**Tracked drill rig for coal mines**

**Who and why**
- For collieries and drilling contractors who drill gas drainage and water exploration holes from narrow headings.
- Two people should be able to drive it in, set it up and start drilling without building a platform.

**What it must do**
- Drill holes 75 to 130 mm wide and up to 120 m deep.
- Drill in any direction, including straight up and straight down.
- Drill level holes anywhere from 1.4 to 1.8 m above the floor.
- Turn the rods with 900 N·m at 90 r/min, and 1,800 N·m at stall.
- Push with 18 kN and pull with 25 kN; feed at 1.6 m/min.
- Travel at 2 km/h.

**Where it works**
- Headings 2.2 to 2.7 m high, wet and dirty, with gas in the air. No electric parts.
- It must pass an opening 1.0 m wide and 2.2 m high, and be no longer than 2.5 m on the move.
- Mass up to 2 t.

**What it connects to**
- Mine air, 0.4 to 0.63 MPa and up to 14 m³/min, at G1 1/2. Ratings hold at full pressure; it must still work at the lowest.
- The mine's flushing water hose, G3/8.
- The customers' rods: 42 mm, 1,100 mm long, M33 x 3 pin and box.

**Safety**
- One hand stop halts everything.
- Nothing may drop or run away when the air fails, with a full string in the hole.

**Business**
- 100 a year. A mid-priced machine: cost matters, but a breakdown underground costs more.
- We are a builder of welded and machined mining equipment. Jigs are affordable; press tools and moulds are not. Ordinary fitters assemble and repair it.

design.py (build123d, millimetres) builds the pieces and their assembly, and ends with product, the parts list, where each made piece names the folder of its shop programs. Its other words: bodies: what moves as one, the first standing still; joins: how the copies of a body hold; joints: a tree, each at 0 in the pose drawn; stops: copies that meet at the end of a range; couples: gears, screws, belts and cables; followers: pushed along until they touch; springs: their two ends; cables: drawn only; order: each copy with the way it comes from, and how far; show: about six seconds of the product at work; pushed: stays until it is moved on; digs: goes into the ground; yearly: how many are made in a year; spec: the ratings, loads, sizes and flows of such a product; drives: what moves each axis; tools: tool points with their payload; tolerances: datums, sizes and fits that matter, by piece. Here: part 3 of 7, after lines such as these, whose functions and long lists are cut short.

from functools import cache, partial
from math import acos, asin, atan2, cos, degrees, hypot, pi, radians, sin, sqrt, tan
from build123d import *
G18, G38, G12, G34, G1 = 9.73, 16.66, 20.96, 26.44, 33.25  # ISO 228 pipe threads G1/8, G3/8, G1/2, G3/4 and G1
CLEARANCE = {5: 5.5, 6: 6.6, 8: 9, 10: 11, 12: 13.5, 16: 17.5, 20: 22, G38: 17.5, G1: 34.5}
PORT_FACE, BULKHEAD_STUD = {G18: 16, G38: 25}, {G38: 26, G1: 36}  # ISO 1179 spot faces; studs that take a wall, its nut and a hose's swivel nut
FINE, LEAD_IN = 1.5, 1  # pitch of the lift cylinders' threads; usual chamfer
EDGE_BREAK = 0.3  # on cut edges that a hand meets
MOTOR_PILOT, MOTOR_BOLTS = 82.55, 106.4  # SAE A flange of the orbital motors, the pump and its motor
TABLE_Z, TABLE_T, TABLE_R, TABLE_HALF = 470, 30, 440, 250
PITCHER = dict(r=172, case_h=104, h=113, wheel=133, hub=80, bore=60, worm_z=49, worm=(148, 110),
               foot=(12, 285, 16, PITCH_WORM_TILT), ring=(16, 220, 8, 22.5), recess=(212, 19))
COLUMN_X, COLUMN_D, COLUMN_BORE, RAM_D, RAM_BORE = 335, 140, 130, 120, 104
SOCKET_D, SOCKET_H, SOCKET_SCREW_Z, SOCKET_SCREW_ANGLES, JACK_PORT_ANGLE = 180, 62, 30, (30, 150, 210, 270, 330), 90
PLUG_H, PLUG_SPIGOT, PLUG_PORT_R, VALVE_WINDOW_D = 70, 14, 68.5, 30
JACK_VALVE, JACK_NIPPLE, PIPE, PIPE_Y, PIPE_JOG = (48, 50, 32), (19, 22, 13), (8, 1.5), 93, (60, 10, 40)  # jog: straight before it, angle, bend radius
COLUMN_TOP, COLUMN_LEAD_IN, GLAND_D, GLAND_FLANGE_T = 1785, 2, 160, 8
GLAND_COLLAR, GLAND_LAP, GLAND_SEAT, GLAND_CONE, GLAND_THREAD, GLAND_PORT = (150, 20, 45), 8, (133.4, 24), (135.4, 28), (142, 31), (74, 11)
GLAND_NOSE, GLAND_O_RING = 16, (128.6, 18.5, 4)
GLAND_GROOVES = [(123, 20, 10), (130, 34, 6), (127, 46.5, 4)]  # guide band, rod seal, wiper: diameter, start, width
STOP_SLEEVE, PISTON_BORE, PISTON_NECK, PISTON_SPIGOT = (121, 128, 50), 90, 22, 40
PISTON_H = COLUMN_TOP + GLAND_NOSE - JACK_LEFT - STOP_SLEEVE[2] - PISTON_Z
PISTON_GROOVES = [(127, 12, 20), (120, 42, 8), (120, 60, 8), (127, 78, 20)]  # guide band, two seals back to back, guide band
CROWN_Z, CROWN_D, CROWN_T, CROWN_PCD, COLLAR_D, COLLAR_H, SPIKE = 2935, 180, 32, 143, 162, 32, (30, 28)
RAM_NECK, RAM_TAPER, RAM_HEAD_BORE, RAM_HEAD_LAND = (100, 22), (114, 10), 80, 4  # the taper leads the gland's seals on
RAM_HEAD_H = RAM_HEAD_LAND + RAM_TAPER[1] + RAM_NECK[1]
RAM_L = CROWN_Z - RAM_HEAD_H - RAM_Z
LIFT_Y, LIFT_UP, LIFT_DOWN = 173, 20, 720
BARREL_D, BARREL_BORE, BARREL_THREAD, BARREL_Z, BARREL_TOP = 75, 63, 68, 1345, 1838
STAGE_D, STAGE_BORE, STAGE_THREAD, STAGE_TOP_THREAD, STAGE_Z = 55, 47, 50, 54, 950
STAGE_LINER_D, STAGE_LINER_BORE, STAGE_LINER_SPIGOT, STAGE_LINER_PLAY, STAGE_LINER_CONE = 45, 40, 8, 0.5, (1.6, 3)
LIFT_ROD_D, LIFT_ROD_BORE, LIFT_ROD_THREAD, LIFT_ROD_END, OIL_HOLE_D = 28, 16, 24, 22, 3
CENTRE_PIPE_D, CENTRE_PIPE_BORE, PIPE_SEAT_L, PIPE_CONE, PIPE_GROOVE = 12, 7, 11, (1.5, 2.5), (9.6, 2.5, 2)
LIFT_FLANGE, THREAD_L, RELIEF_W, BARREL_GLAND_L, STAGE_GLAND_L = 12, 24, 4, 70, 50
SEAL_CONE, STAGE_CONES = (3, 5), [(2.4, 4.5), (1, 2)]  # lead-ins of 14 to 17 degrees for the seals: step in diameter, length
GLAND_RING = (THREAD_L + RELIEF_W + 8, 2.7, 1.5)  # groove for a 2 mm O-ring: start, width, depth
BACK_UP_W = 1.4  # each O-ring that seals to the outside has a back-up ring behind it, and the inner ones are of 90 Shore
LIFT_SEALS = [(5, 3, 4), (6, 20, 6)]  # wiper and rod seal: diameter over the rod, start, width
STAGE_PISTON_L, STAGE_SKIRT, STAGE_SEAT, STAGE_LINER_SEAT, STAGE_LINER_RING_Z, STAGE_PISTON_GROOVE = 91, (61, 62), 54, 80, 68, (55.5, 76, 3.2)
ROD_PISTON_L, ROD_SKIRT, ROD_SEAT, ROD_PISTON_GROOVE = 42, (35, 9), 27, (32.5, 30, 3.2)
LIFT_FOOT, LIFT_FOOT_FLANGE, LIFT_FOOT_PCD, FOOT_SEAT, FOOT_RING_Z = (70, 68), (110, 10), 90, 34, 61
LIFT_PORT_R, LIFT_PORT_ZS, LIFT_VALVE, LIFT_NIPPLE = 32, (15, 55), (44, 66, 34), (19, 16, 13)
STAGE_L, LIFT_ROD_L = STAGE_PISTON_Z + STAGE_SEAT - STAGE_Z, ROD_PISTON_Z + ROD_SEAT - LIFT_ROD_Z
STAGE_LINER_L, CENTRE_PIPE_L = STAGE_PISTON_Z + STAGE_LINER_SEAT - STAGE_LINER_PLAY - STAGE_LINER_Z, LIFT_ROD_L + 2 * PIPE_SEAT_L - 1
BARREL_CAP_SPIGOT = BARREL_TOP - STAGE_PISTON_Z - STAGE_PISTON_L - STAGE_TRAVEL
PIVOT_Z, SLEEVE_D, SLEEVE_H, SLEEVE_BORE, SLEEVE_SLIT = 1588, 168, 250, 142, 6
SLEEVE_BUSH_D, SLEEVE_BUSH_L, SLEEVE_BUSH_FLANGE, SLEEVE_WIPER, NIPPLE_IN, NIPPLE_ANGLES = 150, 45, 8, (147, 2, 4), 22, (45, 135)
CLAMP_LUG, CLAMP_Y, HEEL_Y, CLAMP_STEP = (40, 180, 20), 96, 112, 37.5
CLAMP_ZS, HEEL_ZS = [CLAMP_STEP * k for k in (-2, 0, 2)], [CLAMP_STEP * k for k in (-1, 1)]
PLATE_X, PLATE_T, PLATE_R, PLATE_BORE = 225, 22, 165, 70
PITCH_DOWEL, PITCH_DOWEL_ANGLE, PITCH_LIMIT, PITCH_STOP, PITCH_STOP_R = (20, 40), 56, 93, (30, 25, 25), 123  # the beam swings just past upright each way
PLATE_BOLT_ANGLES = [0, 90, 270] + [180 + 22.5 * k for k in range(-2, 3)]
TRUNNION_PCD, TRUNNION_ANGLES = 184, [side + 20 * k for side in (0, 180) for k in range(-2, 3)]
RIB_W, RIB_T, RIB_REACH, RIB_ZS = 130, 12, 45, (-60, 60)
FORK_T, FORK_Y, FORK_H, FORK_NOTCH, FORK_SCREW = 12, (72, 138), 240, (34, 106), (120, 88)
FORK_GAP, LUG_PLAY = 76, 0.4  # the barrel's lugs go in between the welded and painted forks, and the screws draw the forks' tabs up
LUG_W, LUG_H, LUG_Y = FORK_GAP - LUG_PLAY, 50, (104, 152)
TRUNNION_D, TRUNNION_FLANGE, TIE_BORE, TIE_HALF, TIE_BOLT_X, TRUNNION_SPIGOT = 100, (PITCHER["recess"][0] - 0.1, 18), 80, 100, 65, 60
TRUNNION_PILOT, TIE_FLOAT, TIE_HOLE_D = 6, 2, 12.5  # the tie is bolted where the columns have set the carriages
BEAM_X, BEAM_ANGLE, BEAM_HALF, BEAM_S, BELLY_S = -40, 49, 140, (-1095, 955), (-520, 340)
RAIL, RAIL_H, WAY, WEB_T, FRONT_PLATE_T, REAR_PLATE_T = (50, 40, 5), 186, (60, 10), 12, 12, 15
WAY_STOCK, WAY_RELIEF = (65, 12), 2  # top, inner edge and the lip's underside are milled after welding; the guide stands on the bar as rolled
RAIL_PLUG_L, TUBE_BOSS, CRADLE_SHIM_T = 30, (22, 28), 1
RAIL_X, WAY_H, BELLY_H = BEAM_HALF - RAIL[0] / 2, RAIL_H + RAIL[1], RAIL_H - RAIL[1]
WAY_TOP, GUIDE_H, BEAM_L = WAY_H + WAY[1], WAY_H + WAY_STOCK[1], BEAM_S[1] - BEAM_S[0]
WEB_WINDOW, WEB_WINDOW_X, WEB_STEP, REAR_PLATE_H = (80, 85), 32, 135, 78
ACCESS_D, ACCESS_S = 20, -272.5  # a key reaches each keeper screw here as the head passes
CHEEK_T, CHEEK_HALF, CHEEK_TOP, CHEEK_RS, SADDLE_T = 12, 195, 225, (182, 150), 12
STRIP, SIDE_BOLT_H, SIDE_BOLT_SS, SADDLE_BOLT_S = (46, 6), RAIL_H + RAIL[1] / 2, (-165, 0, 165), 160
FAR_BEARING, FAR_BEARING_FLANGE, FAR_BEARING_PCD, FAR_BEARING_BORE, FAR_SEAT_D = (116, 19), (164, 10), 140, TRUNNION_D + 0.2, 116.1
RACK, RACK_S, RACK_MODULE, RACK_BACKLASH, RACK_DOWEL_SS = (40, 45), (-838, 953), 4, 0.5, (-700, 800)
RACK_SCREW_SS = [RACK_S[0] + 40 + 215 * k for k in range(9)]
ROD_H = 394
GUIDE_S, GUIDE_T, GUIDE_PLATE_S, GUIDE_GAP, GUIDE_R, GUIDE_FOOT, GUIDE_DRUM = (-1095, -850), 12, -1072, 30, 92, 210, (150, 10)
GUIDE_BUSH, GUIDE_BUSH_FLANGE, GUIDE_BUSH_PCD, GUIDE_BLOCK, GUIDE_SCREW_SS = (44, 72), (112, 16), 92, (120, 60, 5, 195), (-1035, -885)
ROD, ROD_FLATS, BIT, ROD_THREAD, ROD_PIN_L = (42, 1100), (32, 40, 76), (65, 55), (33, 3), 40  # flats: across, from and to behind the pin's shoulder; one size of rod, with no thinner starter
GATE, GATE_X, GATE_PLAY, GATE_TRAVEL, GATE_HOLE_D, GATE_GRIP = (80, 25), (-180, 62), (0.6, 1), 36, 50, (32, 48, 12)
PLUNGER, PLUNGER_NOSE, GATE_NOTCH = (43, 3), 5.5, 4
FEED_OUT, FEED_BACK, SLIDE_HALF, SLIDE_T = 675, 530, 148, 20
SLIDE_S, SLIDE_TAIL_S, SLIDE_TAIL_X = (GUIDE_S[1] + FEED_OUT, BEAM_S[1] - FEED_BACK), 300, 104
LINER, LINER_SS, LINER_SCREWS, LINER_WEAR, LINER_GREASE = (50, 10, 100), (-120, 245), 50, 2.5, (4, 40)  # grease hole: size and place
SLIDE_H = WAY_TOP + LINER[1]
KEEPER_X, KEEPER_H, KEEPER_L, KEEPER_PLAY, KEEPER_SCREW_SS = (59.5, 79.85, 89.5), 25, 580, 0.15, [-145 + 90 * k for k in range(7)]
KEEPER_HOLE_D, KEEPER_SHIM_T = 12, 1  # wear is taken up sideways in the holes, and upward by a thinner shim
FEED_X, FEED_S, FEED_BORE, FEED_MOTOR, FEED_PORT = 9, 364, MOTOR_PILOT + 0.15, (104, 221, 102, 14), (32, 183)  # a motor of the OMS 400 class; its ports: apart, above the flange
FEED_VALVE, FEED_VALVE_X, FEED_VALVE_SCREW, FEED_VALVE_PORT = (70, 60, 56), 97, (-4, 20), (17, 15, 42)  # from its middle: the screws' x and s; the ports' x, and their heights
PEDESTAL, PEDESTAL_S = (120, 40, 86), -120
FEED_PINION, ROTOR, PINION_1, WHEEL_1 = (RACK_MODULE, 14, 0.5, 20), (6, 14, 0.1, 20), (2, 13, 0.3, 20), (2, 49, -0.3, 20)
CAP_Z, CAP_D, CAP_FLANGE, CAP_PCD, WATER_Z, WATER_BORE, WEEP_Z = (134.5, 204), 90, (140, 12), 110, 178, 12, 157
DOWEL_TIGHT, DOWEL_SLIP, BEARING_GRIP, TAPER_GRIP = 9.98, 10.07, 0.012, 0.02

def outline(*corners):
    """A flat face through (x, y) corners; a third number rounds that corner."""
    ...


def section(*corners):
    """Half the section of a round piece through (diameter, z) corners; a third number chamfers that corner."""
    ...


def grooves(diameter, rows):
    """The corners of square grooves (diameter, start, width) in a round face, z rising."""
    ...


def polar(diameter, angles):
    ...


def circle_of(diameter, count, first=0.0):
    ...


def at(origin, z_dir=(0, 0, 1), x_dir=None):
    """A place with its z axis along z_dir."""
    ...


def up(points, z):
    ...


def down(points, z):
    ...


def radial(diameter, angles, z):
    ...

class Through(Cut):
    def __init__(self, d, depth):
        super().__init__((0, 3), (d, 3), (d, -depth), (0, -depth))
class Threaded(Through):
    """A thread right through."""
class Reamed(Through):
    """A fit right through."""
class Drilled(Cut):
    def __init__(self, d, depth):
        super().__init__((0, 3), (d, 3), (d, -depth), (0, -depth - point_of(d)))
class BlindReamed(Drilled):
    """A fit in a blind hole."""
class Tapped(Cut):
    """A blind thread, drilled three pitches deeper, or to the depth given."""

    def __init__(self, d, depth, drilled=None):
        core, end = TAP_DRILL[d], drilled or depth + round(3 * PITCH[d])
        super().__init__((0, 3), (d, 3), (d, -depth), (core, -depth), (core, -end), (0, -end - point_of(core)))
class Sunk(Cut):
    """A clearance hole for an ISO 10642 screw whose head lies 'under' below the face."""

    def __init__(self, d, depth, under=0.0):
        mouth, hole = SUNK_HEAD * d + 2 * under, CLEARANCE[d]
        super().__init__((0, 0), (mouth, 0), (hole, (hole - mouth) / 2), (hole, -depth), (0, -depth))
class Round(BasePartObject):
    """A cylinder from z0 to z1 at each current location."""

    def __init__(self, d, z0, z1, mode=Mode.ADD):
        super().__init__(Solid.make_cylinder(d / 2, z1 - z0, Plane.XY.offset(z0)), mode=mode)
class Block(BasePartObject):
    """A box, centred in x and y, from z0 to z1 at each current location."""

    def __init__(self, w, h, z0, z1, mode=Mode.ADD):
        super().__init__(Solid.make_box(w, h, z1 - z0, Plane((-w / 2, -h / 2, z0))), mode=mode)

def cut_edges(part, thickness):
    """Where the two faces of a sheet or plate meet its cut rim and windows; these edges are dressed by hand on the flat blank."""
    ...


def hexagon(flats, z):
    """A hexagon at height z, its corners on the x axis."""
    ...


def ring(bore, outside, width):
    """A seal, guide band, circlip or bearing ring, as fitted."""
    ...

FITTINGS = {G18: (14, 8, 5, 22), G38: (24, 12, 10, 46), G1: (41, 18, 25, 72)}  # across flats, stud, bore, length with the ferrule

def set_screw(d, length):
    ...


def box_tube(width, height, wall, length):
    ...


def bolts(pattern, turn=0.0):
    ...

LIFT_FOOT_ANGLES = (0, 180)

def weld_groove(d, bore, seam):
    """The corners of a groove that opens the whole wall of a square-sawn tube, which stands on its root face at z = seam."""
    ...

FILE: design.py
def make_column_plug():
    """Its groove is welded through the column's whole wall onto the fitted spigot, tested by ultrasound and dressed flush."""
    d, spigot, seam = COLUMN_D - 0.2, COLUMN_BORE - 0.1, PLUG_H - PLUG_SPIGOT
    with BuildPart() as plug:
        revolve(section((0, 0), (d, 0, 2), *weld_groove(d, COLUMN_BORE, seam), (spigot, seam), (spigot, PLUG_H, LEAD_IN), (0, PLUG_H)), Axis.Z)
        with Locations(radial(d, SOCKET_SCREW_ANGLES, SOCKET_SCREW_Z)):
            Tapped(16, 29)
        with Locations(radial(2 * PLUG_PORT_R, [JACK_PORT_ANGLE], SOCKET_SCREW_Z)):
            Round(PORT_FACE[G38], 0, d / 4, Mode.SUBTRACT)
            Tapped(G38, 16, PLUG_PORT_R)
        with Locations((0, 0, PLUG_H)):
            Drilled(12, PLUG_H - SOCKET_SCREW_Z + 4)
    return plug.part


JACK_VALVE_OUT = SOCKET_D / 2 + 1 - PLUG_PORT_R
PIPE_START = (PLUG_PORT_R + JACK_VALVE_OUT + JACK_VALVE[2] / 2, TABLE_Z + SOCKET_SCREW_Z + JACK_VALVE[1] / 2)
PIPE_END, PIPE_NUT, PIPE_IN = COLUMN_TOP + GLAND_PORT[1] - 12, (14, 16), 14


def make_jack_valve():
    """Its neck reaches through the socket to the plug's spot face. It is ported right through for either column, and the outer nipples are capped."""
    (width, height, depth), (d, length, rise), mid = JACK_VALVE, JACK_NIPPLE, JACK_VALVE_OUT + JACK_VALVE[2] / 2
    with BuildPart() as valve:
        Block(width, height, JACK_VALVE_OUT, JACK_VALVE_OUT + depth)
        extrude(hexagon(24, JACK_VALVE_OUT + depth), 8)
        Round(FITTINGS[G38][0], 0, JACK_VALVE_OUT)
        Round(G38, -FITTINGS[G38][1], 0)
        with Locations([at((0, side * rise, mid), (1, 0, 0)) for side in (-1, 1)]):
            Round(d, -width / 2 - length, width / 2 + length)
            Round(FITTINGS[G38][2], -width / 2 - length, width / 2 + length, Mode.SUBTRACT)
        with Locations(at((0, height / 2, mid), (0, 1, 0))):
            extrude(hexagon(PIPE_NUT[0], 0).moved(at((0, height / 2, mid), (0, 1, 0))), PIPE_NUT[1])
            Round(PIPE[0], 0, PIPE_NUT[1], Mode.SUBTRACT)
        Round(FITTINGS[G38][2], -FITTINGS[G38][1], mid, Mode.SUBTRACT)
    return valve.part


def make_gland_elbow():
    """A banjo whose sealing ring bears on the collar's spot face; its pipe leaves along x."""
    rise, start = PIPE_Y - GLAND_PORT[0], COLUMN_TOP + GLAND_PORT[1] - PIPE_END
    with BuildPart() as part:
        Round(PORT_FACE[G18] - 1, 0, rise + 8)
        extrude(hexagon(FITTINGS[G18][0], rise + 8), 6)
        Round(G18, -7, 0)
        with Locations(at((0, 0, rise), (1, 0, 0))):
            Round(PIPE_NUT[0], 0, start + PIPE_IN)
            Round(PIPE[0], start, start + PIPE_IN, Mode.SUBTRACT)
            Round(FITTINGS[G18][2], 0, start, Mode.SUBTRACT)
        Round(FITTINGS[G18][2], -7, rise + 2, Mode.SUBTRACT)
    return part.part


def pipe_corners():
    """In y and z, from the jack's valve up the column to its gland."""
    (y, z), (straight, angle, _) = PIPE_START, PIPE_JOG
    return [(y, z), (y, z + straight), (PIPE_Y, z + straight + (y - PIPE_Y) / tan(radians(angle))), (PIPE_Y, PIPE_END)]


def make_jack_pipe():
    """It draws the ram in; being rigid, it stands clear of the carriage that slides past it."""
    d, wall = PIPE
    with BuildPart() as pipe:
        with BuildLine(Plane.YZ):
            FilletPolyline(*pipe_corners(), radius=PIPE_JOG[2])
        with BuildSketch(Plane.XY.offset(PIPE_START[1])), Locations((0, PIPE_START[0])):
            Circle(d / 2)
            Circle(d / 2 - wall, mode=Mode.SUBTRACT)
        sweep()
    return pipe.part


def make_gland_collar():
    """Welded to the column's top. Its bore is wider than the piston's seals, and a cone leads the gland's O-ring in above the port."""
    (d, step, height), (thread, start), lap = GLAND_COLLAR, GLAND_THREAD, COLUMN_D + 0.3
    with BuildPart() as collar:
        revolve(section((GLAND_D, height, LEAD_IN), (GLAND_D, step, 2), (d, step), (d, -GLAND_LAP, 2), (lap, -GLAND_LAP), (lap, 0), (GLAND_SEAT[0], 0), GLAND_SEAT, GLAND_CONE,
                        (thread + 0.5, GLAND_CONE[1]), (thread + 0.5, start), (thread, start), (thread, height)), Axis.Z)
        with Locations(radial(2 * GLAND_PORT[0], [JACK_PORT_ANGLE], GLAND_PORT[1])):
            Round(PORT_FACE[G18], 0, d / 4, Mode.SUBTRACT)
            Threaded(G18, GLAND_PORT[0] - GLAND_SEAT[0] / 2 + 1)
    return collar.part


GLAND_TOP = GLAND_COLLAR[2] + GLAND_FLANGE_T


def make_jack_gland():
    """Screwed into the collar; a hook spanner fits the hole in its flange."""
    bore, nose, (thread, start), seat = RAM_D + 0.6, GLAND_SEAT[0] - 0.1, GLAND_THREAD, GLAND_COLLAR[2]
    with BuildPart() as gland:
        revolve(section((GLAND_D, GLAND_TOP, 2), (GLAND_D, seat, 0.5), (thread - 2.5, seat), (thread - 2.5, seat - 3), (thread, seat - 3), (thread, start, LEAD_IN), (nose, start),
                        *grooves(nose, [GLAND_O_RING])[::-1], (nose, GLAND_NOSE, 0.5), (bore, GLAND_NOSE, LEAD_IN), *grooves(bore, GLAND_GROOVES), (bore, GLAND_TOP, 0.5)), Axis.Z)
        with Locations(radial(GLAND_D, [JACK_PORT_ANGLE], seat + GLAND_FLANGE_T / 2)):
            Drilled(4, 5)
    return gland.part


def make_piston():
    """The groove on its neck is welded through the ram's whole wall onto the spigot, and dressed flush."""
    d, spigot, seam = COLUMN_BORE - 0.5, RAM_BORE - 0.4, PISTON_H + PISTON_NECK
    with BuildPart() as piston:
        revolve(section((PISTON_BORE, 0, LEAD_IN), (d, 0, LEAD_IN), *grooves(d, PISTON_GROOVES), (d, PISTON_H), (RAM_D, PISTON_H), *weld_groove(RAM_D, RAM_BORE, seam), (spigot, seam),
                        (spigot, seam + PISTON_SPIGOT, LEAD_IN), (0, seam + PISTON_SPIGOT), (0, PISTON_H - 25), (PISTON_BORE, PISTON_H - 25)), Axis.Z)
    return piston.part


def make_stop_sleeve():
    """It stands on the piston and meets the gland, so that the weld stays out of the gland's bore."""
    bore, d, length = STOP_SLEEVE
    with BuildPart() as sleeve:
        revolve(section((bore, 0, 0.5), (d, 0, 0.5), (d, length, 0.5), (bore, length, 0.5)), Axis.Z)
    return sleeve.part


def make_ram():
    with BuildPart() as ram:
        Round(RAM_D, 0, RAM_L)
        Round(RAM_BORE, 0, RAM_L, Mode.SUBTRACT)
    return ram.part


def make_ram_head():
    """Welded to the ram and dressed flush; the crown's pin crosses its neck, which no seal touches."""
    (neck, length), spigot = RAM_NECK, RAM_BORE - 1
    with BuildPart() as head:
        revolve(section((RAM_HEAD_BORE, -10), (spigot, -10, LEAD_IN), (spigot, 0), (RAM_D, 0), (RAM_D, RAM_HEAD_LAND), (RAM_TAPER[0], RAM_HEAD_H - length), (neck, RAM_HEAD_H - length),
                        (neck, RAM_HEAD_H, LEAD_IN), (RAM_HEAD_BORE, RAM_HEAD_H)), Axis.Z)
        with Locations(radial(neck, (0, 180), RAM_HEAD_H - length / 2)):
            Through(10, neck / 4)
    return head.part


def make_crown_collar():
    bore, step = RAM_NECK[0] + 0.4, COLLAR_H - RAM_NECK[1] + 0.5
    with BuildPart() as collar:
        revolve(section((RAM_D + 0.4, 0, LEAD_IN), (COLLAR_D, 0, 5), (COLLAR_D, COLLAR_H), (bore, COLLAR_H), (bore, step, LEAD_IN), (RAM_D + 0.4, step)), Axis.Z)
        with Locations(up(circle_of(CROWN_PCD, 4, 45), COLLAR_H)):
            Tapped(10, 17)
        with Locations(radial(COLLAR_D, (0, 180), COLLAR_H - RAM_NECK[1] / 2)):
            Through(10, COLLAR_D / 4)
    return collar.part


def make_crown():
    with BuildPart() as crown:
        revolve(section((0, 0), (CROWN_D, 0, 2), (CROWN_D, CROWN_T, 2), (0, CROWN_T)), Axis.Z)
        with Locations(up(circle_of(CROWN_PCD, 4, 45), CROWN_T)):
            Through(CLEARANCE[10], CROWN_T)
        with Locations(up(circle_of(CROWN_PCD, 4), CROWN_T)):
            BlindReamed(12, 18)
    return crown.part


def make_spike():
    d, height = SPIKE
    with BuildPart() as spike:
        revolve(section((0, -15), (12.05, -15, LEAD_IN), (12.05, 0), (d, 0), (d, 4), (5, height), (0, height)), Axis.Z)
    return spike.part


# ================================================================ lift cylinders
def threaded_mouth(thread, bore):
    """The corners of an inside thread with its relief and a cone from its core that leads the seals in, from the bore out to the mouth at z = 0."""
    end, wide = THREAD_L + RELIEF_W, thread - 1.082 * FINE
    return [(bore, end + SEAL_CONE[1]), (wide, end), (thread + 0.5, end), (thread + 0.5, THREAD_L), (thread, THREAD_L), (thread, 0)]


def threaded_end(thread, d, shoulder, way, length=THREAD_L):
    """The corners of an outside thread with its relief, from its shoulder to its tip."""
    core = thread - 2.5
    return [(d, shoulder), (core, shoulder), (core, shoulder + way * RELIEF_W), (thread, shoulder + way * RELIEF_W), (thread, shoulder + way * length, LEAD_IN)]


def coned_end(thread, d, shoulder, way, cone, length=THREAD_L):
    """The same behind a cone that leads a gland's seals onto d."""
    return [(d, shoulder - way * cone[1]), *threaded_end(thread, d - cone[0], shoulder, way, length)]


def ring_groove(d, z, back_up=0):
    """For a 2 mm O-ring in a bore, that seals on d."""
    return d + 2 * GLAND_RING[2], z, GLAND_RING[1] + back_up


def back_up_ring(bore):
    """It fills the groove's depth on the side away from the pressure, and shuts the gap there."""
    return ring(bore, bore + 2 * GLAND_RING[2], BACK_UP_W)


BARREL_L = BARREL_TOP - BARREL_Z


def make_barrel():
    """The piston runs under the lugs' seams, so the bore is honed after they are welded, and the cap goes on last."""
    with BuildPart() as barrel:
        revolve(section(*threaded_mouth(BARREL_THREAD, BARREL_BORE), (BARREL_D, 0), (BARREL_D, BARREL_L), (BARREL_BORE, BARREL_L)), Axis.Z)
    return barrel.part


def make_barrel_cap():
    with BuildPart() as cap:
        revolve(section((0, -BARREL_CAP_SPIGOT), (BARREL_BORE - 0.5, -BARREL_CAP_SPIGOT, LEAD_IN), (BARREL_BORE - 0.5, 0), (BARREL_D, 0), (BARREL_D, LIFT_FLANGE, 2), (0, LIFT_FLANGE)), Axis.Z)
        with Locations((0, 0, LIFT_FLANGE)):
            Tapped(G18, 12, LIFT_FLANGE + BARREL_CAP_SPIGOT + 1)  # to bleed the cylinder
    return cap.part


def lug_face(width):
    with BuildSketch() as face:
        add(outline((-width / 2, LUG_Y[0]), (width / 2, LUG_Y[0]), (width / 2, LUG_Y[1]), (-width / 2, LUG_Y[1])))
        with Locations((0, LIFT_Y)):
            Circle(BARREL_D / 2, mode=Mode.SUBTRACT)
    return face.sketch


def make_barrel_lug():
    with BuildPart() as lug:
        extrude(lug_face(LUG_W), LUG_H)
        with Locations([at((side * LUG_W / 2, FORK_SCREW[0], LUG_H / 2), (side, 0, 0)) for side in (-1, 1)]):
            Tapped(12, 22)
    return lug.part


def lift_seal_grooves(rod):
    return [(rod + over, z - LIFT_FLANGE, width) for over, z, width in LIFT_SEALS]


def lift_gland(rod, thread, outside, tube_bore, tip):
    """Screwed into the lower end of a tube; a hook spanner fits the hole in its flange. tip: the corners of its inner end."""
    bore, nose, (start, width, depth) = rod + 0.3, tube_bore - 0.1, GLAND_RING
    with BuildPart() as gland:
        revolve(section((bore, -LIFT_FLANGE, 0.5), (outside, -LIFT_FLANGE, LEAD_IN), *threaded_end(thread, outside, 0, 1), (nose, THREAD_L),
                        *grooves(nose, [(tube_bore - 2 * depth, start - BACK_UP_W, width + BACK_UP_W)]), *tip, (bore, tip[-1][1], 0.3), *grooves(bore, lift_seal_grooves(rod))[::-1]), Axis.Z)
        with Locations(radial(outside, [90], -LIFT_FLANGE / 2)):
            Drilled(5, 4)
    return gland.part


def make_barrel_gland():
    return lift_gland(STAGE_D, BARREL_THREAD, BARREL_D, BARREL_BORE, [(BARREL_BORE - 0.1, BARREL_GLAND_L, LEAD_IN)])


def make_stage_gland():
    """Its spigot centres the liner."""
    spigot, shoulder = STAGE_LINER_BORE - 0.2, STAGE_GLAND_L - STAGE_LINER_SPIGOT
    return lift_gland(LIFT_ROD_D, STAGE_THREAD, STAGE_D + 5, STAGE_BORE, [(STAGE_BORE - 0.1, shoulder, 0.5), (spigot, shoulder), (spigot, STAGE_GLAND_L, LEAD_IN)])

def make_stage():
    """The barrel's gland goes on over the cone at its lower end, where its seals cross no thread."""
    (step, length), upper = STAGE_CONES
    with BuildPart() as stage:
        revolve(section(*threaded_mouth(STAGE_THREAD, STAGE_BORE), (STAGE_D - step, 0), (STAGE_D, length), *coned_end(STAGE_TOP_THREAD, STAGE_D, STAGE_L - THREAD_L, 1, upper),
                        (STAGE_BORE, STAGE_L)), Axis.Z)
    return stage.part


def make_stage_liner():
    """Honed tube. The rod's piston goes in at the top, and its seal stops short of the holes."""
    d, bore, (step, cone) = STAGE_LINER_D, STAGE_LINER_BORE, STAGE_LINER_CONE
    with BuildPart() as liner:
        revolve(section((bore, 0, 0.5), (d, 0), (d, STAGE_LINER_L - cone), (d - step, STAGE_LINER_L), (bore + step, STAGE_LINER_L), (bore, STAGE_LINER_L - cone)), Axis.Z)
        with Locations(radial(d, (0, 180), STAGE_LINER_SPIGOT + ROD_SKIRT[1] / 2)):
            Through(OIL_HOLE_D, (d - bore) / 2 + 1)
    return liner.part


def make_stage_piston():
    """Screwed onto the stage, it holds and seals the liner; its holes lead from the gap round the liner to the room under its seal."""
    d, (skirt, height), thread, seat, lip = BARREL_BORE - 0.2, STAGE_SKIRT, STAGE_TOP_THREAD, STAGE_LINER_D + 0.1, STAGE_LINER_BORE + 1
    start, relief = STAGE_SEAT - THREAD_L, STAGE_SEAT - RELIEF_W
    inside = [(STAGE_D + 0.3, 0, 0.3), (STAGE_D + 0.3, start), (thread, start), (thread, relief), (thread + 0.5, relief), (thread + 0.5, STAGE_SEAT), (STAGE_BORE, STAGE_SEAT), (STAGE_BORE, height),
              (seat, height, 0.5), *grooves(seat, [ring_groove(STAGE_LINER_D, STAGE_LINER_RING_Z)]), (seat, STAGE_LINER_SEAT), (lip, STAGE_LINER_SEAT), (lip, STAGE_PISTON_L)]
    with BuildPart() as piston:
        revolve(section((skirt, 0, 0.3), (skirt, height), (d, height + 2), *grooves(d, [STAGE_PISTON_GROOVE]), (d, STAGE_PISTON_L, LEAD_IN), *inside[::-1]), Axis.Z)
        with Locations(radial(skirt, (0, 180), (STAGE_SEAT + height) / 2)):
            Through(OIL_HOLE_D, (skirt - STAGE_BORE) / 2 + 1)
    return piston.part


def make_lift_rod():
    """Both ends are alike; the holes in their necks open the gap round the centre pipe."""
    lower, upper = (coned_end(LIFT_ROD_THREAD, LIFT_ROD_D, z, way, SEAL_CONE, LIFT_ROD_END) for z, way in ((LIFT_ROD_END, -1), (LIFT_ROD_L - LIFT_ROD_END, 1)))
    neck = LIFT_ROD_END - RELIEF_W / 2
    with BuildPart() as rod:
        revolve(section((LIFT_ROD_BORE, 0), *lower[::-1], *upper, (LIFT_ROD_BORE, LIFT_ROD_L)), Axis.Z)
        with Locations([place for z in (neck, LIFT_ROD_L - neck) for place in radial(LIFT_ROD_THREAD, (90, 270), z)]):
            Through(OIL_HOLE_D, (LIFT_ROD_THREAD - LIFT_ROD_BORE) / 2 + 1)
    return rod.part


PIPE_GROOVES = [PIPE_GROOVE, (PIPE_GROOVE[0], CENTRE_PIPE_L - sum(PIPE_GROOVE[1:]), PIPE_GROOVE[2])]


def make_centre_pipe():
    """It stands free between its seats in the foot and in the rod's piston."""
    d, end = CENTRE_PIPE_D - 0.1, PIPE_SEAT_L + 1
    with BuildPart() as pipe:
        revolve(section((CENTRE_PIPE_BORE, 0), (d, 0, 0.5), *grooves(d, PIPE_GROOVES[:1]), (d, end), (CENTRE_PIPE_D, end + 2), (CENTRE_PIPE_D, CENTRE_PIPE_L - end - 2), (d, CENTRE_PIPE_L - end),
                        *grooves(d, PIPE_GROOVES[1:]), (d, CENTRE_PIPE_L, 0.5), (CENTRE_PIPE_BORE, CENTRE_PIPE_L)), Axis.Z)
    return pipe.part


def rod_socket(seat, way):
    """The corners of the centre pipe's seat and of the thread for the rod, whose tip bears at z = seat; from the axis outward."""
    thread, (step, cone) = LIFT_ROD_THREAD, PIPE_CONE
    corners = [(0, -PIPE_SEAT_L), (CENTRE_PIPE_D, -PIPE_SEAT_L), (CENTRE_PIPE_D, -cone), (CENTRE_PIPE_D + step, 0), (thread + 0.5, 0), (thread + 0.5, RELIEF_W), (thread, RELIEF_W),
               (thread, LIFT_ROD_END - RELIEF_W)]
    return [(d, seat + way * z) for d, z in corners]


def make_rod_piston():
    d, (skirt, height), bore = STAGE_LINER_BORE - 0.2, ROD_SKIRT, LIFT_ROD_D + 1
    with BuildPart() as piston:
        revolve(section((bore, 0, 0.3), (skirt, 0, 0.3), (skirt, height), (d, height, LEAD_IN), *grooves(d, [ROD_PISTON_GROOVE]), (d, ROD_PISTON_L, LEAD_IN), (0, ROD_PISTON_L),
                        *rod_socket(ROD_SEAT, -1), (bore, height)), Axis.Z)
        with Locations((0, 0, ROD_PISTON_L)):
            Drilled(CENTRE_PIPE_BORE, ROD_PISTON_L - ROD_SEAT - PIPE_SEAT_L + 1)
        with Locations(radial(skirt, (90, 270), height / 2)):
            Through(OIL_HOLE_D, (skirt - bore) / 2 + 1)
    return piston.part


def make_lift_foot():
    """The lower port feeds the centre pipe, the upper one the rod's neck."""
    (d, height), (flange_d, flange_t), bore, socket = LIFT_FOOT, LIFT_FOOT_FLANGE, LIFT_ROD_D + 0.2, rod_socket(FOOT_SEAT, 1)
    with BuildPart() as foot:
        revolve(section((0, 0), (flange_d, 0, LEAD_IN), (flange_d, flange_t, LEAD_IN), (d, flange_t), (d, height, LEAD_IN), (bore, height, 0.5),
                        *grooves(bore, [ring_groove(LIFT_ROD_D, FOOT_RING_Z, BACK_UP_W)])[::-1], (bore, socket[-1][1]), *socket[::-1]), Axis.Z)
        Block(flange_d, 2 * LIFT_PORT_R, 0, height, Mode.INTERSECT)
        with Locations((0, 0, height)):
            Drilled(CENTRE_PIPE_BORE, height - LIFT_PORT_ZS[0] + 3)
        with Locations(up(polar(LIFT_FOOT_PCD, LIFT_FOOT_ANGLES), flange_t)):
            Through(CLEARANCE[10], flange_t)
        for z, depth in zip(LIFT_PORT_ZS, (LIFT_PORT_R, LIFT_PORT_R - LIFT_ROD_D / 4)):
            with Locations(radial(2 * LIFT_PORT_R, [90], z)):
                Tapped(G38, 11, 13.5)
                Drilled(5, depth)
    return foot.part


LIFT_VALVE_Z, LIFT_VALVE_GAP, LIFT_VALVE_STUD = sum(LIFT_PORT_ZS) / 2, 2, 9
LIFT_VALVE_BOLTS = up([(0, z - LIFT_VALVE_Z) for z in LIFT_PORT_ZS], 0)


def make_lift_valve():
    """On two banjo bolts, with its two cartridges on top. It is ported right through for either cylinder, and the outer nipples are capped."""
    (width, height, depth), (d, length, rise), (flats, _, bore, _) = LIFT_VALVE, LIFT_NIPPLE, FITTINGS[G38]
    front, mid = LIFT_VALVE_GAP + depth, LIFT_VALVE_GAP + depth / 2
    with BuildPart() as valve:
        Block(width, height, LIFT_VALVE_GAP, front)
        for place in LIFT_VALVE_BOLTS:
            extrude(hexagon(flats - 2, front).moved(place), 8)
        with Locations([at((side * width / 4, height / 2, mid), (0, 1, 0)) for side in (-1, 1)]):
            Round(d, 0, 22)
        with Locations([at((0, side * rise, mid), (1, 0, 0)) for side in (-1, 1)]):
            Round(d, -width / 2 - length, width / 2 + length)
            Round(bore, -width / 2 - length, width / 2 + length, Mode.SUBTRACT)
        with Locations(LIFT_VALVE_BOLTS):
            Round(flats, 0, LIFT_VALVE_GAP)
            Round(G38, -LIFT_VALVE_STUD, 0)
            Round(bore, -LIFT_VALVE_STUD, mid, Mode.SUBTRACT)
    return valve.part


# ================================================================ carriage
def sleeve_nipples():
    """Their long studs stand in the bushes' holes, 2 short of the column, and keep the bushes in."""
    return [place for side in (-1, 1) for place in radial(SLEEVE_D, NIPPLE_ANGLES[:1], side * (SLEEVE_H / 2 - NIPPLE_IN))]


def make_sleeve(stock=0.0):
    """The bushes' seats keep their stock until the carriage is welded."""
    end, seat, d, lead = SLEEVE_H / 2, SLEEVE_H / 2 - SLEEVE_BUSH_L - 1, SLEEVE_BUSH_D - 2 * stock, LEAD_IN + stock
    with BuildPart() as sleeve:
        revolve(section((SLEEVE_D, -end, LEAD_IN), (SLEEVE_D, end, LEAD_IN), (d, end, lead), (d, seat), (SLEEVE_BORE, seat), (SLEEVE_BORE, -seat), (d, -seat), (d, -end, lead)), Axis.Z)
        with Locations((0, -SLEEVE_D / 2)):
            Block(SLEEVE_SLIT, SLEEVE_D / 2, -end, end, Mode.SUBTRACT)
        with Locations(sleeve_nipples()):
            Threaded(8, (SLEEVE_D - d) / 2 + 1)
    return sleeve.part


def make_sleeve_bush():
    """Slit like the sleeve, so that the clamp bolts can take up its wear; it has a grease groove, and a wiper in its flange."""
    bore, seat = COLUMN_D + 0.3, SLEEVE_BUSH_D - 0.25
    with BuildPart() as bush:
        revolve(section((bore, -SLEEVE_BUSH_L, LEAD_IN), (seat, -SLEEVE_BUSH_L, LEAD_IN), (seat, 0), (SLEEVE_D - 4, 0), (SLEEVE_D - 4, SLEEVE_BUSH_FLANGE), (bore, SLEEVE_BUSH_FLANGE, 0.5),
                        *grooves(bore, [(bore + 2, -NIPPLE_IN - 2, 4), SLEEVE_WIPER])[::-1]), Axis.Z)
        with Locations((0, -SLEEVE_D / 2)):
            Block(SLEEVE_SLIT, SLEEVE_D / 2, -SLEEVE_BUSH_L, SLEEVE_BUSH_FLANGE, Mode.SUBTRACT)
        with Locations(radial(seat, NIPPLE_ANGLES, -NIPPLE_IN)):
            Through(8.5, (seat - bore) / 2 + 1)
    return bush.part


def lug_holes(y, zs):
    return [at(((SLEEVE_D + CLAMP_LUG[0]) / 2 - y, CLAMP_LUG[2] / 2, z), (0, 1, 0)) for z in zs]


def make_clamp_lug():
    width, length, thick = CLAMP_LUG
    with BuildPart() as lug:
        Block(width, thick, -length / 2, length / 2)
        with Locations(lug_holes(CLAMP_Y, CLAMP_ZS)):
            Through(CLEARANCE[12], thick)
    return lug.part


def make_heel_lug():
    """The three clamp bolts set the sleeve's running play; its two screws are then run in against the other lug, and lock the setting."""
    with BuildPart() as lug:
        add(make_clamp_lug())
        with Locations(lug_holes(HEEL_Y, HEEL_ZS)):
            Threaded(12, CLAMP_LUG[2])
    return lug.part


def make_carriage_plate():
    with BuildPart() as plate:
        Round(2 * PLATE_R, 0, PLATE_T)
        Round(PLATE_BORE, 0, PLATE_T, Mode.SUBTRACT)
        with Locations(down(polar(PITCHER["foot"][1], [PITCH_DOWEL_ANGLE]), 0)):
            Reamed(PITCH_DOWEL[0] - 0.02, PLATE_T)
        with Locations(down(polar(PITCHER["foot"][1], PLATE_BOLT_ANGLES), 0)):
            Through(CLEARANCE[12], PLATE_T)
        with Locations(down(polar(TRUNNION_PCD, TRUNNION_ANGLES), 0)):
            Threaded(10, PLATE_T)
    return plate.part


def make_pitch_stop():
    with BuildPart() as block:
        Block(*PITCH_STOP[:2], 0, PITCH_STOP[2])
    return block.part


def make_carriage_rib():
    back = PLATE_X + PLATE_T - COLUMN_X
    with BuildPart() as rib:
        with BuildSketch():
            add(outline((back, -RIB_W / 2), (back + RIB_REACH, -RIB_W / 2), (back + RIB_REACH, RIB_W / 2), (back, RIB_W / 2)))
            Circle(SLEEVE_D / 2, mode=Mode.SUBTRACT)
        extrude(amount=RIB_T)
    return rib.part


FORK_ROOT = sqrt((SLEEVE_D / 2) ** 2 - (FORK_GAP / 2) ** 2)


def make_fork():
    tip, notch, half = FORK_Y[1], FORK_Y[1] - FORK_NOTCH[0], FORK_NOTCH[1] / 2
    with BuildPart() as fork:
        extrude(outline((FORK_ROOT, -FORK_H / 2), (tip, -FORK_H / 2, 6), (tip, -half, 6), (notch, -half, 8), (notch, half, 8), (tip, half, 6), (tip, FORK_H / 2, 6), (FORK_ROOT, FORK_H / 2)), FORK_T)
        with Locations([(FORK_SCREW[0], side * FORK_SCREW[1], FORK_T) for side in (-1, 1)]):
            Sunk(12, FORK_T)
    return fork.part


def make_trunnion():
    """Its pilot centres it in the carriage plate, and its flange centres the pitch reducer."""
    flange_d, flange_t = TRUNNION_FLANGE
    journal, end = TRUNNION_D - 0.1, PLATE_X - TIE_HALF + TRUNNION_SPIGOT
    with BuildPart() as trunnion:
        revolve(section((50, -TRUNNION_PILOT, LEAD_IN), (PLATE_BORE - 0.05, -TRUNNION_PILOT, LEAD_IN), (PLATE_BORE - 0.05, 0), (flange_d, 0, LEAD_IN),
                        (flange_d, flange_t, LEAD_IN), (journal, flange_t), (journal, PLATE_X - TIE_HALF, LEAD_IN), (TIE_BORE - 0.4, PLATE_X - TIE_HALF),
                        (TIE_BORE - 0.4, end, 2), (50, end, LEAD_IN)), Axis.Z)
        with Locations(up(polar(TRUNNION_PCD, TRUNNION_ANGLES), flange_t)):
            Sunk(10, flange_t)
        with Locations(radial(TIE_BORE, [0], PLATE_X - TIE_BOLT_X)):
            Through(TIE_HOLE_D, TIE_BORE)
    return trunnion.part


def make_tie_tube():
    with BuildPart() as tube:
        Round(TRUNNION_D, TIE_FLOAT - TIE_HALF, TIE_HALF - TIE_FLOAT)
        Round(TIE_BORE, -TIE_HALF, TIE_HALF, Mode.SUBTRACT)
        with BuildSketch(Plane.YZ), Locations([(0, side * TIE_BOLT_X) for side in (-1, 1)]):
            SlotCenterToCenter(2 * TIE_FLOAT, TIE_HOLE_D, rotation=90)
        extrude(amount=TRUNNION_D, both=True, mode=Mode.SUBTRACT)
    return tube.part


# ================================================================ cradle and beam
def cheek_face(radius):
    lean = atan2(BELLY_H, CHEEK_HALF) - acos(radius / hypot(CHEEK_HALF, BELLY_H))
    s, h = radius * cos(lean), radius * sin(lean)
    with BuildSketch() as face:
        with BuildLine():
            Polyline((s, h), (CHEEK_HALF, BELLY_H), (CHEEK_HALF, CHEEK_TOP), (-CHEEK_HALF, CHEEK_TOP), (-CHEEK_HALF, BELLY_H), (-s, h))
            ThreePointArc((-s, h), (0, -radius), (s, h))
        make_face()
        with Locations([(s, SIDE_BOLT_H) for s in SIDE_BOLT_SS]):
            Circle(CLEARANCE[12] / 2, mode=Mode.SUBTRACT)
    return face.sketch


def make_near_cheek():
    with BuildPart() as cheek:
        extrude(cheek_face(CHEEK_RS[0]), CHEEK_T)
        Round(2 * PITCHER["bore"], 0, CHEEK_T, Mode.SUBTRACT)
        chamfer(cut_edges(cheek.part, CHEEK_T), EDGE_BREAK)
        with Locations(up(bolts(PITCHER["ring"]), CHEEK_T)):
            Through(CLEARANCE[16], CHEEK_T)
    return cheek.part


def make_far_cheek():
    with BuildPart() as cheek:
        extrude(cheek_face(CHEEK_RS[1]), CHEEK_T)
        chamfer(cut_edges(cheek.part, CHEEK_T), EDGE_BREAK)
        Round(FAR_SEAT_D, 0, CHEEK_T, Mode.SUBTRACT)
        with Locations(up(circle_of(FAR_BEARING_PCD, 4, 45), CHEEK_T)):
            Threaded(10, CHEEK_T)
    return cheek.part


def make_far_bearing():
    (d, length), (flange_d, flange_t) = FAR_BEARING, FAR_BEARING_FLANGE
    with BuildPart() as bearing:
        revolve(section((FAR_BEARING_BORE, -length, LEAD_IN), (d, -length, LEAD_IN), (d, 0), (flange_d, 0), (flange_d, flange_t, LEAD_IN), (FAR_BEARING_BORE, flange_t, LEAD_IN)), Axis.Z)
        with Locations(up(circle_of(FAR_BEARING_PCD, 4, 45), flange_t)):
            Sunk(10, flange_t)
    return bearing.part


SADDLE_BOLTS = [(x * RAIL_X, s * SADDLE_BOLT_S) for x in (-1, 1) for s in (-1, 1)]


def make_saddle():
    with BuildPart() as saddle:
        with BuildSketch():
            with Locations((-CRADLE_SHIM_T / 2, 0)):
                Rectangle(2 * BEAM_HALF + CRADLE_SHIM_T, 2 * CHEEK_HALF)
            RectangleRounded(BEAM_HALF, CHEEK_HALF, 30, mode=Mode.SUBTRACT)
            with Locations(SADDLE_BOLTS):
                Circle(CLEARANCE[12] / 2 + 0.5, mode=Mode.SUBTRACT)
        extrude(amount=SADDLE_T)
        chamfer(cut_edges(saddle.part, SADDLE_T), EDGE_BREAK)
    return saddle.part


def side_strip(width, thick):
    with BuildPart() as strip:
        extrude(outline((-CHEEK_HALF, CHEEK_TOP - width), (CHEEK_HALF, CHEEK_TOP - width), (CHEEK_HALF, CHEEK_TOP), (-CHEEK_HALF, CHEEK_TOP)), thick)
        with Locations(up([(s, SIDE_BOLT_H) for s in SIDE_BOLT_SS], thick)):
            Through(CLEARANCE[12], thick)
    return strip.part


def make_clamp_strip():
    return side_strip(*STRIP)


def make_cradle_shim():
    """Chosen to take up what welding leaves between beam and cradle."""
    return side_strip(STRIP[0], CRADLE_SHIM_T)


def make_tube_boss():
    """Welded flush into a tube's wall, which is too thin for a thread."""
    d, length = TUBE_BOSS
    with BuildPart() as boss:
        Round(d, -length, 0)
        Threaded(12, length)
    return boss.part


def rail(side):
    """z runs to the rear and y down; it has bosses in its outer wall for the cradle, and in its upper one for the guide."""
    with BuildPart() as part:
        add(box_tube(*RAIL, BEAM_L))
        with Locations([at((side * RAIL[0] / 2, RAIL_H + RAIL[1] / 2 - SIDE_BOLT_H, s - BEAM_S[0]), (side, 0, 0)) for s in SIDE_BOLT_SS]
                       + [at((side * (WAY_X - RAIL_X), -RAIL[1] / 2, s - BEAM_S[0]), (0, -1, 0)) for s in GUIDE_SCREW_SS]):
            Through(TUBE_BOSS[0] + 0.25, RAIL[2] + 1)
    return part.part


def make_near_rail():
    return rail(1)


def make_far_rail():
    return rail(-1)


def make_belly():
    with BuildPart() as part:
        add(box_tube(*RAIL, BELLY_S[1] - BELLY_S[0]))
        chamfer(part.faces().filter_by(Plane.XY).edges(), EDGE_BREAK)
        with Locations([at((0, RAIL[1] / 2, side * SADDLE_BOLT_S - BELLY_S[0]), (0, 1, 0)) for side in (-1, 1)]):
            Through(TUBE_BOSS[0] + 0.25, RAIL[2] + 1)
    return part.part


def way(side):
    """z runs to the rear and y down from the rail's top; its lip overhangs the rail on the inner side."""
    (width, thick), height, lip = WAY, WAY_STOCK[1], WAY[0] - RAIL[0]
    with BuildPart() as part:
        with Locations((0, -height / 2)):
            Block(width, height, 0, BEAM_L)
        with Locations((0, -height)):
            Block(2 * width, 2 * (height - thick), GUIDE_S[1] - BEAM_S[0], BEAM_L, Mode.SUBTRACT)
        with Locations((-side * width / 2, 0)):
            Block(2 * lip, 2 * WAY_RELIEF, 0, BEAM_L, Mode.SUBTRACT)
        with Locations([at((0, -height, s - BEAM_S[0]), (0, -1, 0)) for s in GUIDE_SCREW_SS]):
            Through(CLEARANCE[12], height)
    return part.part


def make_near_way():
    return way(1)


def make_far_way():
    return way(-1)


def make_rail_plug():
    with BuildPart() as plug:
        with BuildSketch():
            RectangleRounded(RAIL[0] - 2 * RAIL[2], RAIL[1] - 2 * RAIL[2], 1.5)
        extrude(amount=RAIL_PLUG_L)
        with Locations((0, 0, RAIL_PLUG_L)):
            Threaded(12, RAIL_PLUG_L)
    return plug.part


RACK_LINE = FEED_X - RACK_MODULE * (FEED_PINION[1] / 2 + FEED_PINION[2])
RACK_X = RACK_LINE + RACK_MODULE - RACK[0] / 2
RACK_SCREW_X = RACK_X - 6


def make_web():
    half, count = BEAM_HALF - RAIL[0], BEAM_L // WEB_STEP
    with BuildPart() as web:
        with BuildSketch():
            add(outline((-half, BEAM_S[0]), (half, BEAM_S[0]), (half, BEAM_S[1]), (-half, BEAM_S[1])))
            with Locations((WEB_WINDOW_X, sum(BEAM_S) / 2)), GridLocations(0, WEB_STEP, 1, count):
                RectangleRounded(*WEB_WINDOW, 10, mode=Mode.SUBTRACT)
            with Locations([(RACK_SCREW_X, s) for s in RACK_SCREW_SS]):
                Circle(CLEARANCE[12] / 2 + 0.5, mode=Mode.SUBTRACT)
            with Locations([(side * KEEPER_SCREW_X, ACCESS_S) for side in (-1, 1)]):
                Circle(ACCESS_D / 2, mode=Mode.SUBTRACT)
        extrude(amount=WEB_T)
        with Locations(down([(RACK_SCREW_X, s) for s in RACK_DOWEL_SS], 0)):
            Reamed(DOWEL_TIGHT, WEB_T)
    return web.part


def make_rack():
    """Its origin lies on the pitch line, in the gap that the pinion stands in; the teeth point along x. It is set to the pinion, then dowelled."""
    step, slope, tip, root = pi * RACK_MODULE, tan(radians(FEED_PINION[3])), RACK_MODULE, -1.25 * RACK_MODULE
    start, end, half_gap = RACK_S[0] - FEED_S, RACK_S[1] - FEED_S, step / 4 + RACK_BACKLASH / 2
    gap = outline((root, -half_gap - root * slope), (tip, -half_gap - tip * slope), (tip, half_gap + tip * slope), (root, half_gap + root * slope))
    with BuildPart() as rack:
        with BuildSketch():
            add(outline((tip - RACK[0], start), (tip, start), (tip, end), (tip - RACK[0], end)))
            with Locations([(0, k * step) for k in range(round(start / step) - 1, round(end / step) + 2)]):
                add(gap, mode=Mode.SUBTRACT)
        extrude(amount=RACK[1])
        with Locations(down([(RACK_SCREW_X - RACK_LINE, s - FEED_S) for s in RACK_SCREW_SS], 0)):
            Tapped(12, 22)
        with Locations(down([(RACK_SCREW_X - RACK_LINE, s - FEED_S) for s in RACK_DOWEL_SS], 0)):
            BlindReamed(DOWEL_TIGHT, 21)
    return rack.part


def end_plate(height, thick):
    with BuildPart() as plate:
        extrude(outline((-BEAM_HALF, RAIL_H, 4), (BEAM_HALF, RAIL_H, 4), (BEAM_HALF, RAIL_H + height, 4), (-BEAM_HALF, RAIL_H + height, 4)), thick)
        with Locations(up([(side * RAIL_X, RAIL_H + RAIL[1] / 2) for side in (-1, 1)], thick)):
            Through(CLEARANCE[12], thick)
    return plate.part


def make_front_plate():
    return end_plate(GUIDE_H - RAIL_H, FRONT_PLATE_T)


def make_rear_plate():
    return end_plate(REAR_PLATE_H, REAR_PLATE_T)


# ================================================================ rod guide, rods and bit
WAY_X = BEAM_HALF - WAY[0] / 2
GUIDE_SCREWS = [(side * WAY_X, s) for side in (-1, 1) for s in GUIDE_SCREW_SS]


def make_guide_base():
    with BuildPart() as base:
        extrude(outline(*[(x * BEAM_HALF, GUIDE_S[k], 6) for x, k in ((-1, 0), (1, 0), (1, 1), (-1, 1))]), GUIDE_T)
        with Locations(up(GUIDE_SCREWS, GUIDE_T)):
            Through(CLEARANCE[12], GUIDE_T)
    return base.part


def make_guide_plate():
    low, half = GUIDE_H + GUIDE_T - ROD_H, GUIDE_FOOT / 2 - 8
    with BuildPart() as plate:
        with BuildSketch():
            Circle(GUIDE_R)
            add(outline((-half, low), (half, low), (0.7 * GUIDE_R, 0), (-0.7 * GUIDE_R, 0)))
            Circle(GUIDE_BUSH[1] / 2 + 0.25, mode=Mode.SUBTRACT)
        extrude(amount=GUIDE_T)
        with Locations(up(circle_of(GUIDE_BUSH_PCD, 3, 90), GUIDE_T)):
            Threaded(8, GUIDE_T)
    return plate.part


GATE_WAY = (GATE[0] + GATE_PLAY[0], GATE[1] + GATE_PLAY[1])
GATE_MID = GATE_WAY[1] / 2


def make_guide_drum():
    """The rod gate slides across it, in a notch that the rear plate closes."""
    d, wall = GUIDE_DRUM
    with BuildPart() as drum:
        Round(d, 0, GUIDE_GAP)
        Round(d - 2 * wall, 0, GUIDE_GAP, Mode.SUBTRACT)
        Block(2 * d, GATE_WAY[0], 0, GATE_WAY[1], Mode.SUBTRACT)
        with Locations(radial(d, [90], GATE_MID)):
            Threaded(12, wall + 1)
    return drum.part


def gate_keyhole():
    jaw = ROD_FLATS[0] + GATE_PLAY[0]
    with BuildSketch() as keyhole:
        with Locations((-GATE_TRAVEL / 2, 0)):
            SlotCenterToCenter(GATE_TRAVEL, ROD[0] + 2)
        Rectangle(6 * GATE_TRAVEL, jaw, mode=Mode.INTERSECT)
        fillet(keyhole.vertices().group_by(Axis.X)[0], 7)
        Circle(GATE_HOLE_D / 2)
    return keyhole.sketch


def gate_face(stock=0.0):
    (rear, front), web = GATE_X, (GATE[0] - GATE_GRIP[1]) / 2
    with BuildSketch() as face:
        with Locations(((rear + front) / 2, 0)):
            Rectangle(front - rear, GATE[0] + 2 * stock)
        chamfer(face.vertices(), 5 + stock)
        with Locations((rear + web + GATE_GRIP[0] / 2, 0)):
            RectangleRounded(*GATE_GRIP, mode=Mode.SUBTRACT)
    return face.sketch


def make_gate():
    """Pushed in, its jaws take the rod's flats: the string hangs in it, and the head can unscrew. The plunger's notch ends its travel."""
    with BuildPart() as gate:
        extrude(gate_face(), GATE[1])
        extrude(gate_keyhole(), GATE[1], mode=Mode.SUBTRACT)
        with Locations((-GATE_TRAVEL / 2, GATE[0] / 2)):
            Block(GATE_TRAVEL + PLUNGER_NOSE, 2 * GATE_NOTCH, 0, GATE[1], Mode.SUBTRACT)
    return gate.part


def make_plunger():
    """Its origin is its nose's tip."""
    length, gap = PLUNGER
    with BuildPart() as plunger:
        Round(PLUNGER_NOSE, 0, GATE_NOTCH + gap)
        with Locations((0, 0, GATE_NOTCH + gap)):
            add(set_screw(12, length))
    return plunger.part


def make_guide_bush():
    (bore, d), (flange_d, flange_t), length = GUIDE_BUSH, GUIDE_BUSH_FLANGE, GUIDE_T - 0.5
    with BuildPart() as bush:
        revolve(section((bore, -length, 2), (d, -length, LEAD_IN), (d, 0), (flange_d, 0), (flange_d, flange_t, LEAD_IN), (bore, flange_t, 4)), Axis.Z)
        with Locations(up(circle_of(GUIDE_BUSH_PCD, 3, -90), flange_t)):
            Through(CLEARANCE[8], flange_t)
    return bush.part


def make_guide_block():
    return box_tube(*GUIDE_BLOCK)


def make_drill_rod():
    """Pin and box have one thread, so that rod follows rod; its ends are upset."""
    (d, length), thread, (flats, start, end), box = ROD, ROD_THREAD[0], ROD_FLATS, ROD[1] - ROD_PIN_L - 4
    with BuildPart() as rod:
        revolve(section((WATER_BORE, -ROD_PIN_L), (thread, -ROD_PIN_L, 2), (thread, 0), (d, 0, 0.5), (d, length, 0.5), (thread, length), (thread, box), (WATER_BORE, box),
                        (WATER_BORE, box - 20), (d - 14, box - 40), (d - 14, end + 40), (WATER_BORE, end + 20)), Axis.Z)
        with Locations([(0, side * (flats + d) / 2) for side in (-1, 1)]):
            Block(2 * d, d, start, end, Mode.SUBTRACT)
    return rod.part


def make_bit():
    """It is wider than the guide, and is screwed on ahead of it; the head runs right back only to add a rod."""
    (d, length), thread, body = BIT, ROD_THREAD[0], ROD[0] + 2
    wing = Plane.XZ * outline((WATER_BORE / 2 + 2, 10), (body / 2 - 2, 10), (d / 2, 24), (d / 2, length), (WATER_BORE / 2 + 2, length - 8))
    with BuildPart() as bit:
        revolve(section((WATER_BORE, -ROD_PIN_L), (thread, -ROD_PIN_L, 2), (thread, 0), (body, 0), (body, length - 22, 4), (WATER_BORE, length - 22)), Axis.Z)
        for k in range(3):
            extrude(Rot(0, 0, 120 * k) * wing, 10, taper=4)
        Round(d, -ROD_PIN_L, length, Mode.INTERSECT)
    return bit.part


# ================================================================ slide and feed
KEEPER_SCREW_X = KEEPER_X[0] + 10
KEEPER_S = (KEEPER_SCREW_SS[0] + KEEPER_SCREW_SS[-1]) / 2
KEEPER_LOW = SLIDE_H - KEEPER_SHIM_T - KEEPER_H
KEEPER_LIP = WAY_H + WAY_RELIEF - KEEPER_PLAY - KEEPER_LOW
KEEPER_SCREWS = [(side * KEEPER_SCREW_X, s) for side in (-1, 1) for s in KEEPER_SCREW_SS]
LINER_ATS = [(side * RAIL_X, s) for side in (-1, 1) for s in LINER_SS]
LINER_HOLES = [(x, s + end * LINER_SCREWS / 2) for x, s in LINER_ATS for end in (-1, 1)]
GREASE_WAYS = [(x, s + LINER_GREASE[1]) for x, s in LINER_ATS]
SLIDE_NIPPLES = [at((x * SLIDE_HALF / RAIL_X, s, SLIDE_T / 2), (x, 0, 0)) for x, s in GREASE_WAYS]
FEED_SCREWS = [(FEED_X + x, FEED_S + s) for x, s in circle_of(MOTOR_BOLTS, 4, 45)]
FEED_VALVE_HOLES = [(FEED_VALVE_SCREW[0], side * FEED_VALVE_SCREW[1]) for side in (-1, 1)]
FEED_VALVE_SCREWS = [(FEED_VALVE_X + x, FEED_S + s) for x, s in FEED_VALVE_HOLES]
PEDESTAL_SCREWS = [(side * 42, PEDESTAL_S + PEDESTAL[1] / 2) for side in (-1, 1)]


def slide_face(bore):
    front, rear = SLIDE_S
    with BuildSketch() as face:
        add(outline((-SLIDE_HALF, front, 8), (SLIDE_HALF, front, 8), (SLIDE_HALF, SLIDE_TAIL_S, 8), (SLIDE_TAIL_X, SLIDE_TAIL_S, 8), (SLIDE_TAIL_X, rear, 8), (-SLIDE_HALF, rear, 8)))
        with Locations((FEED_X, FEED_S)):
            Circle(bore / 2, mode=Mode.SUBTRACT)
    return face.sketch
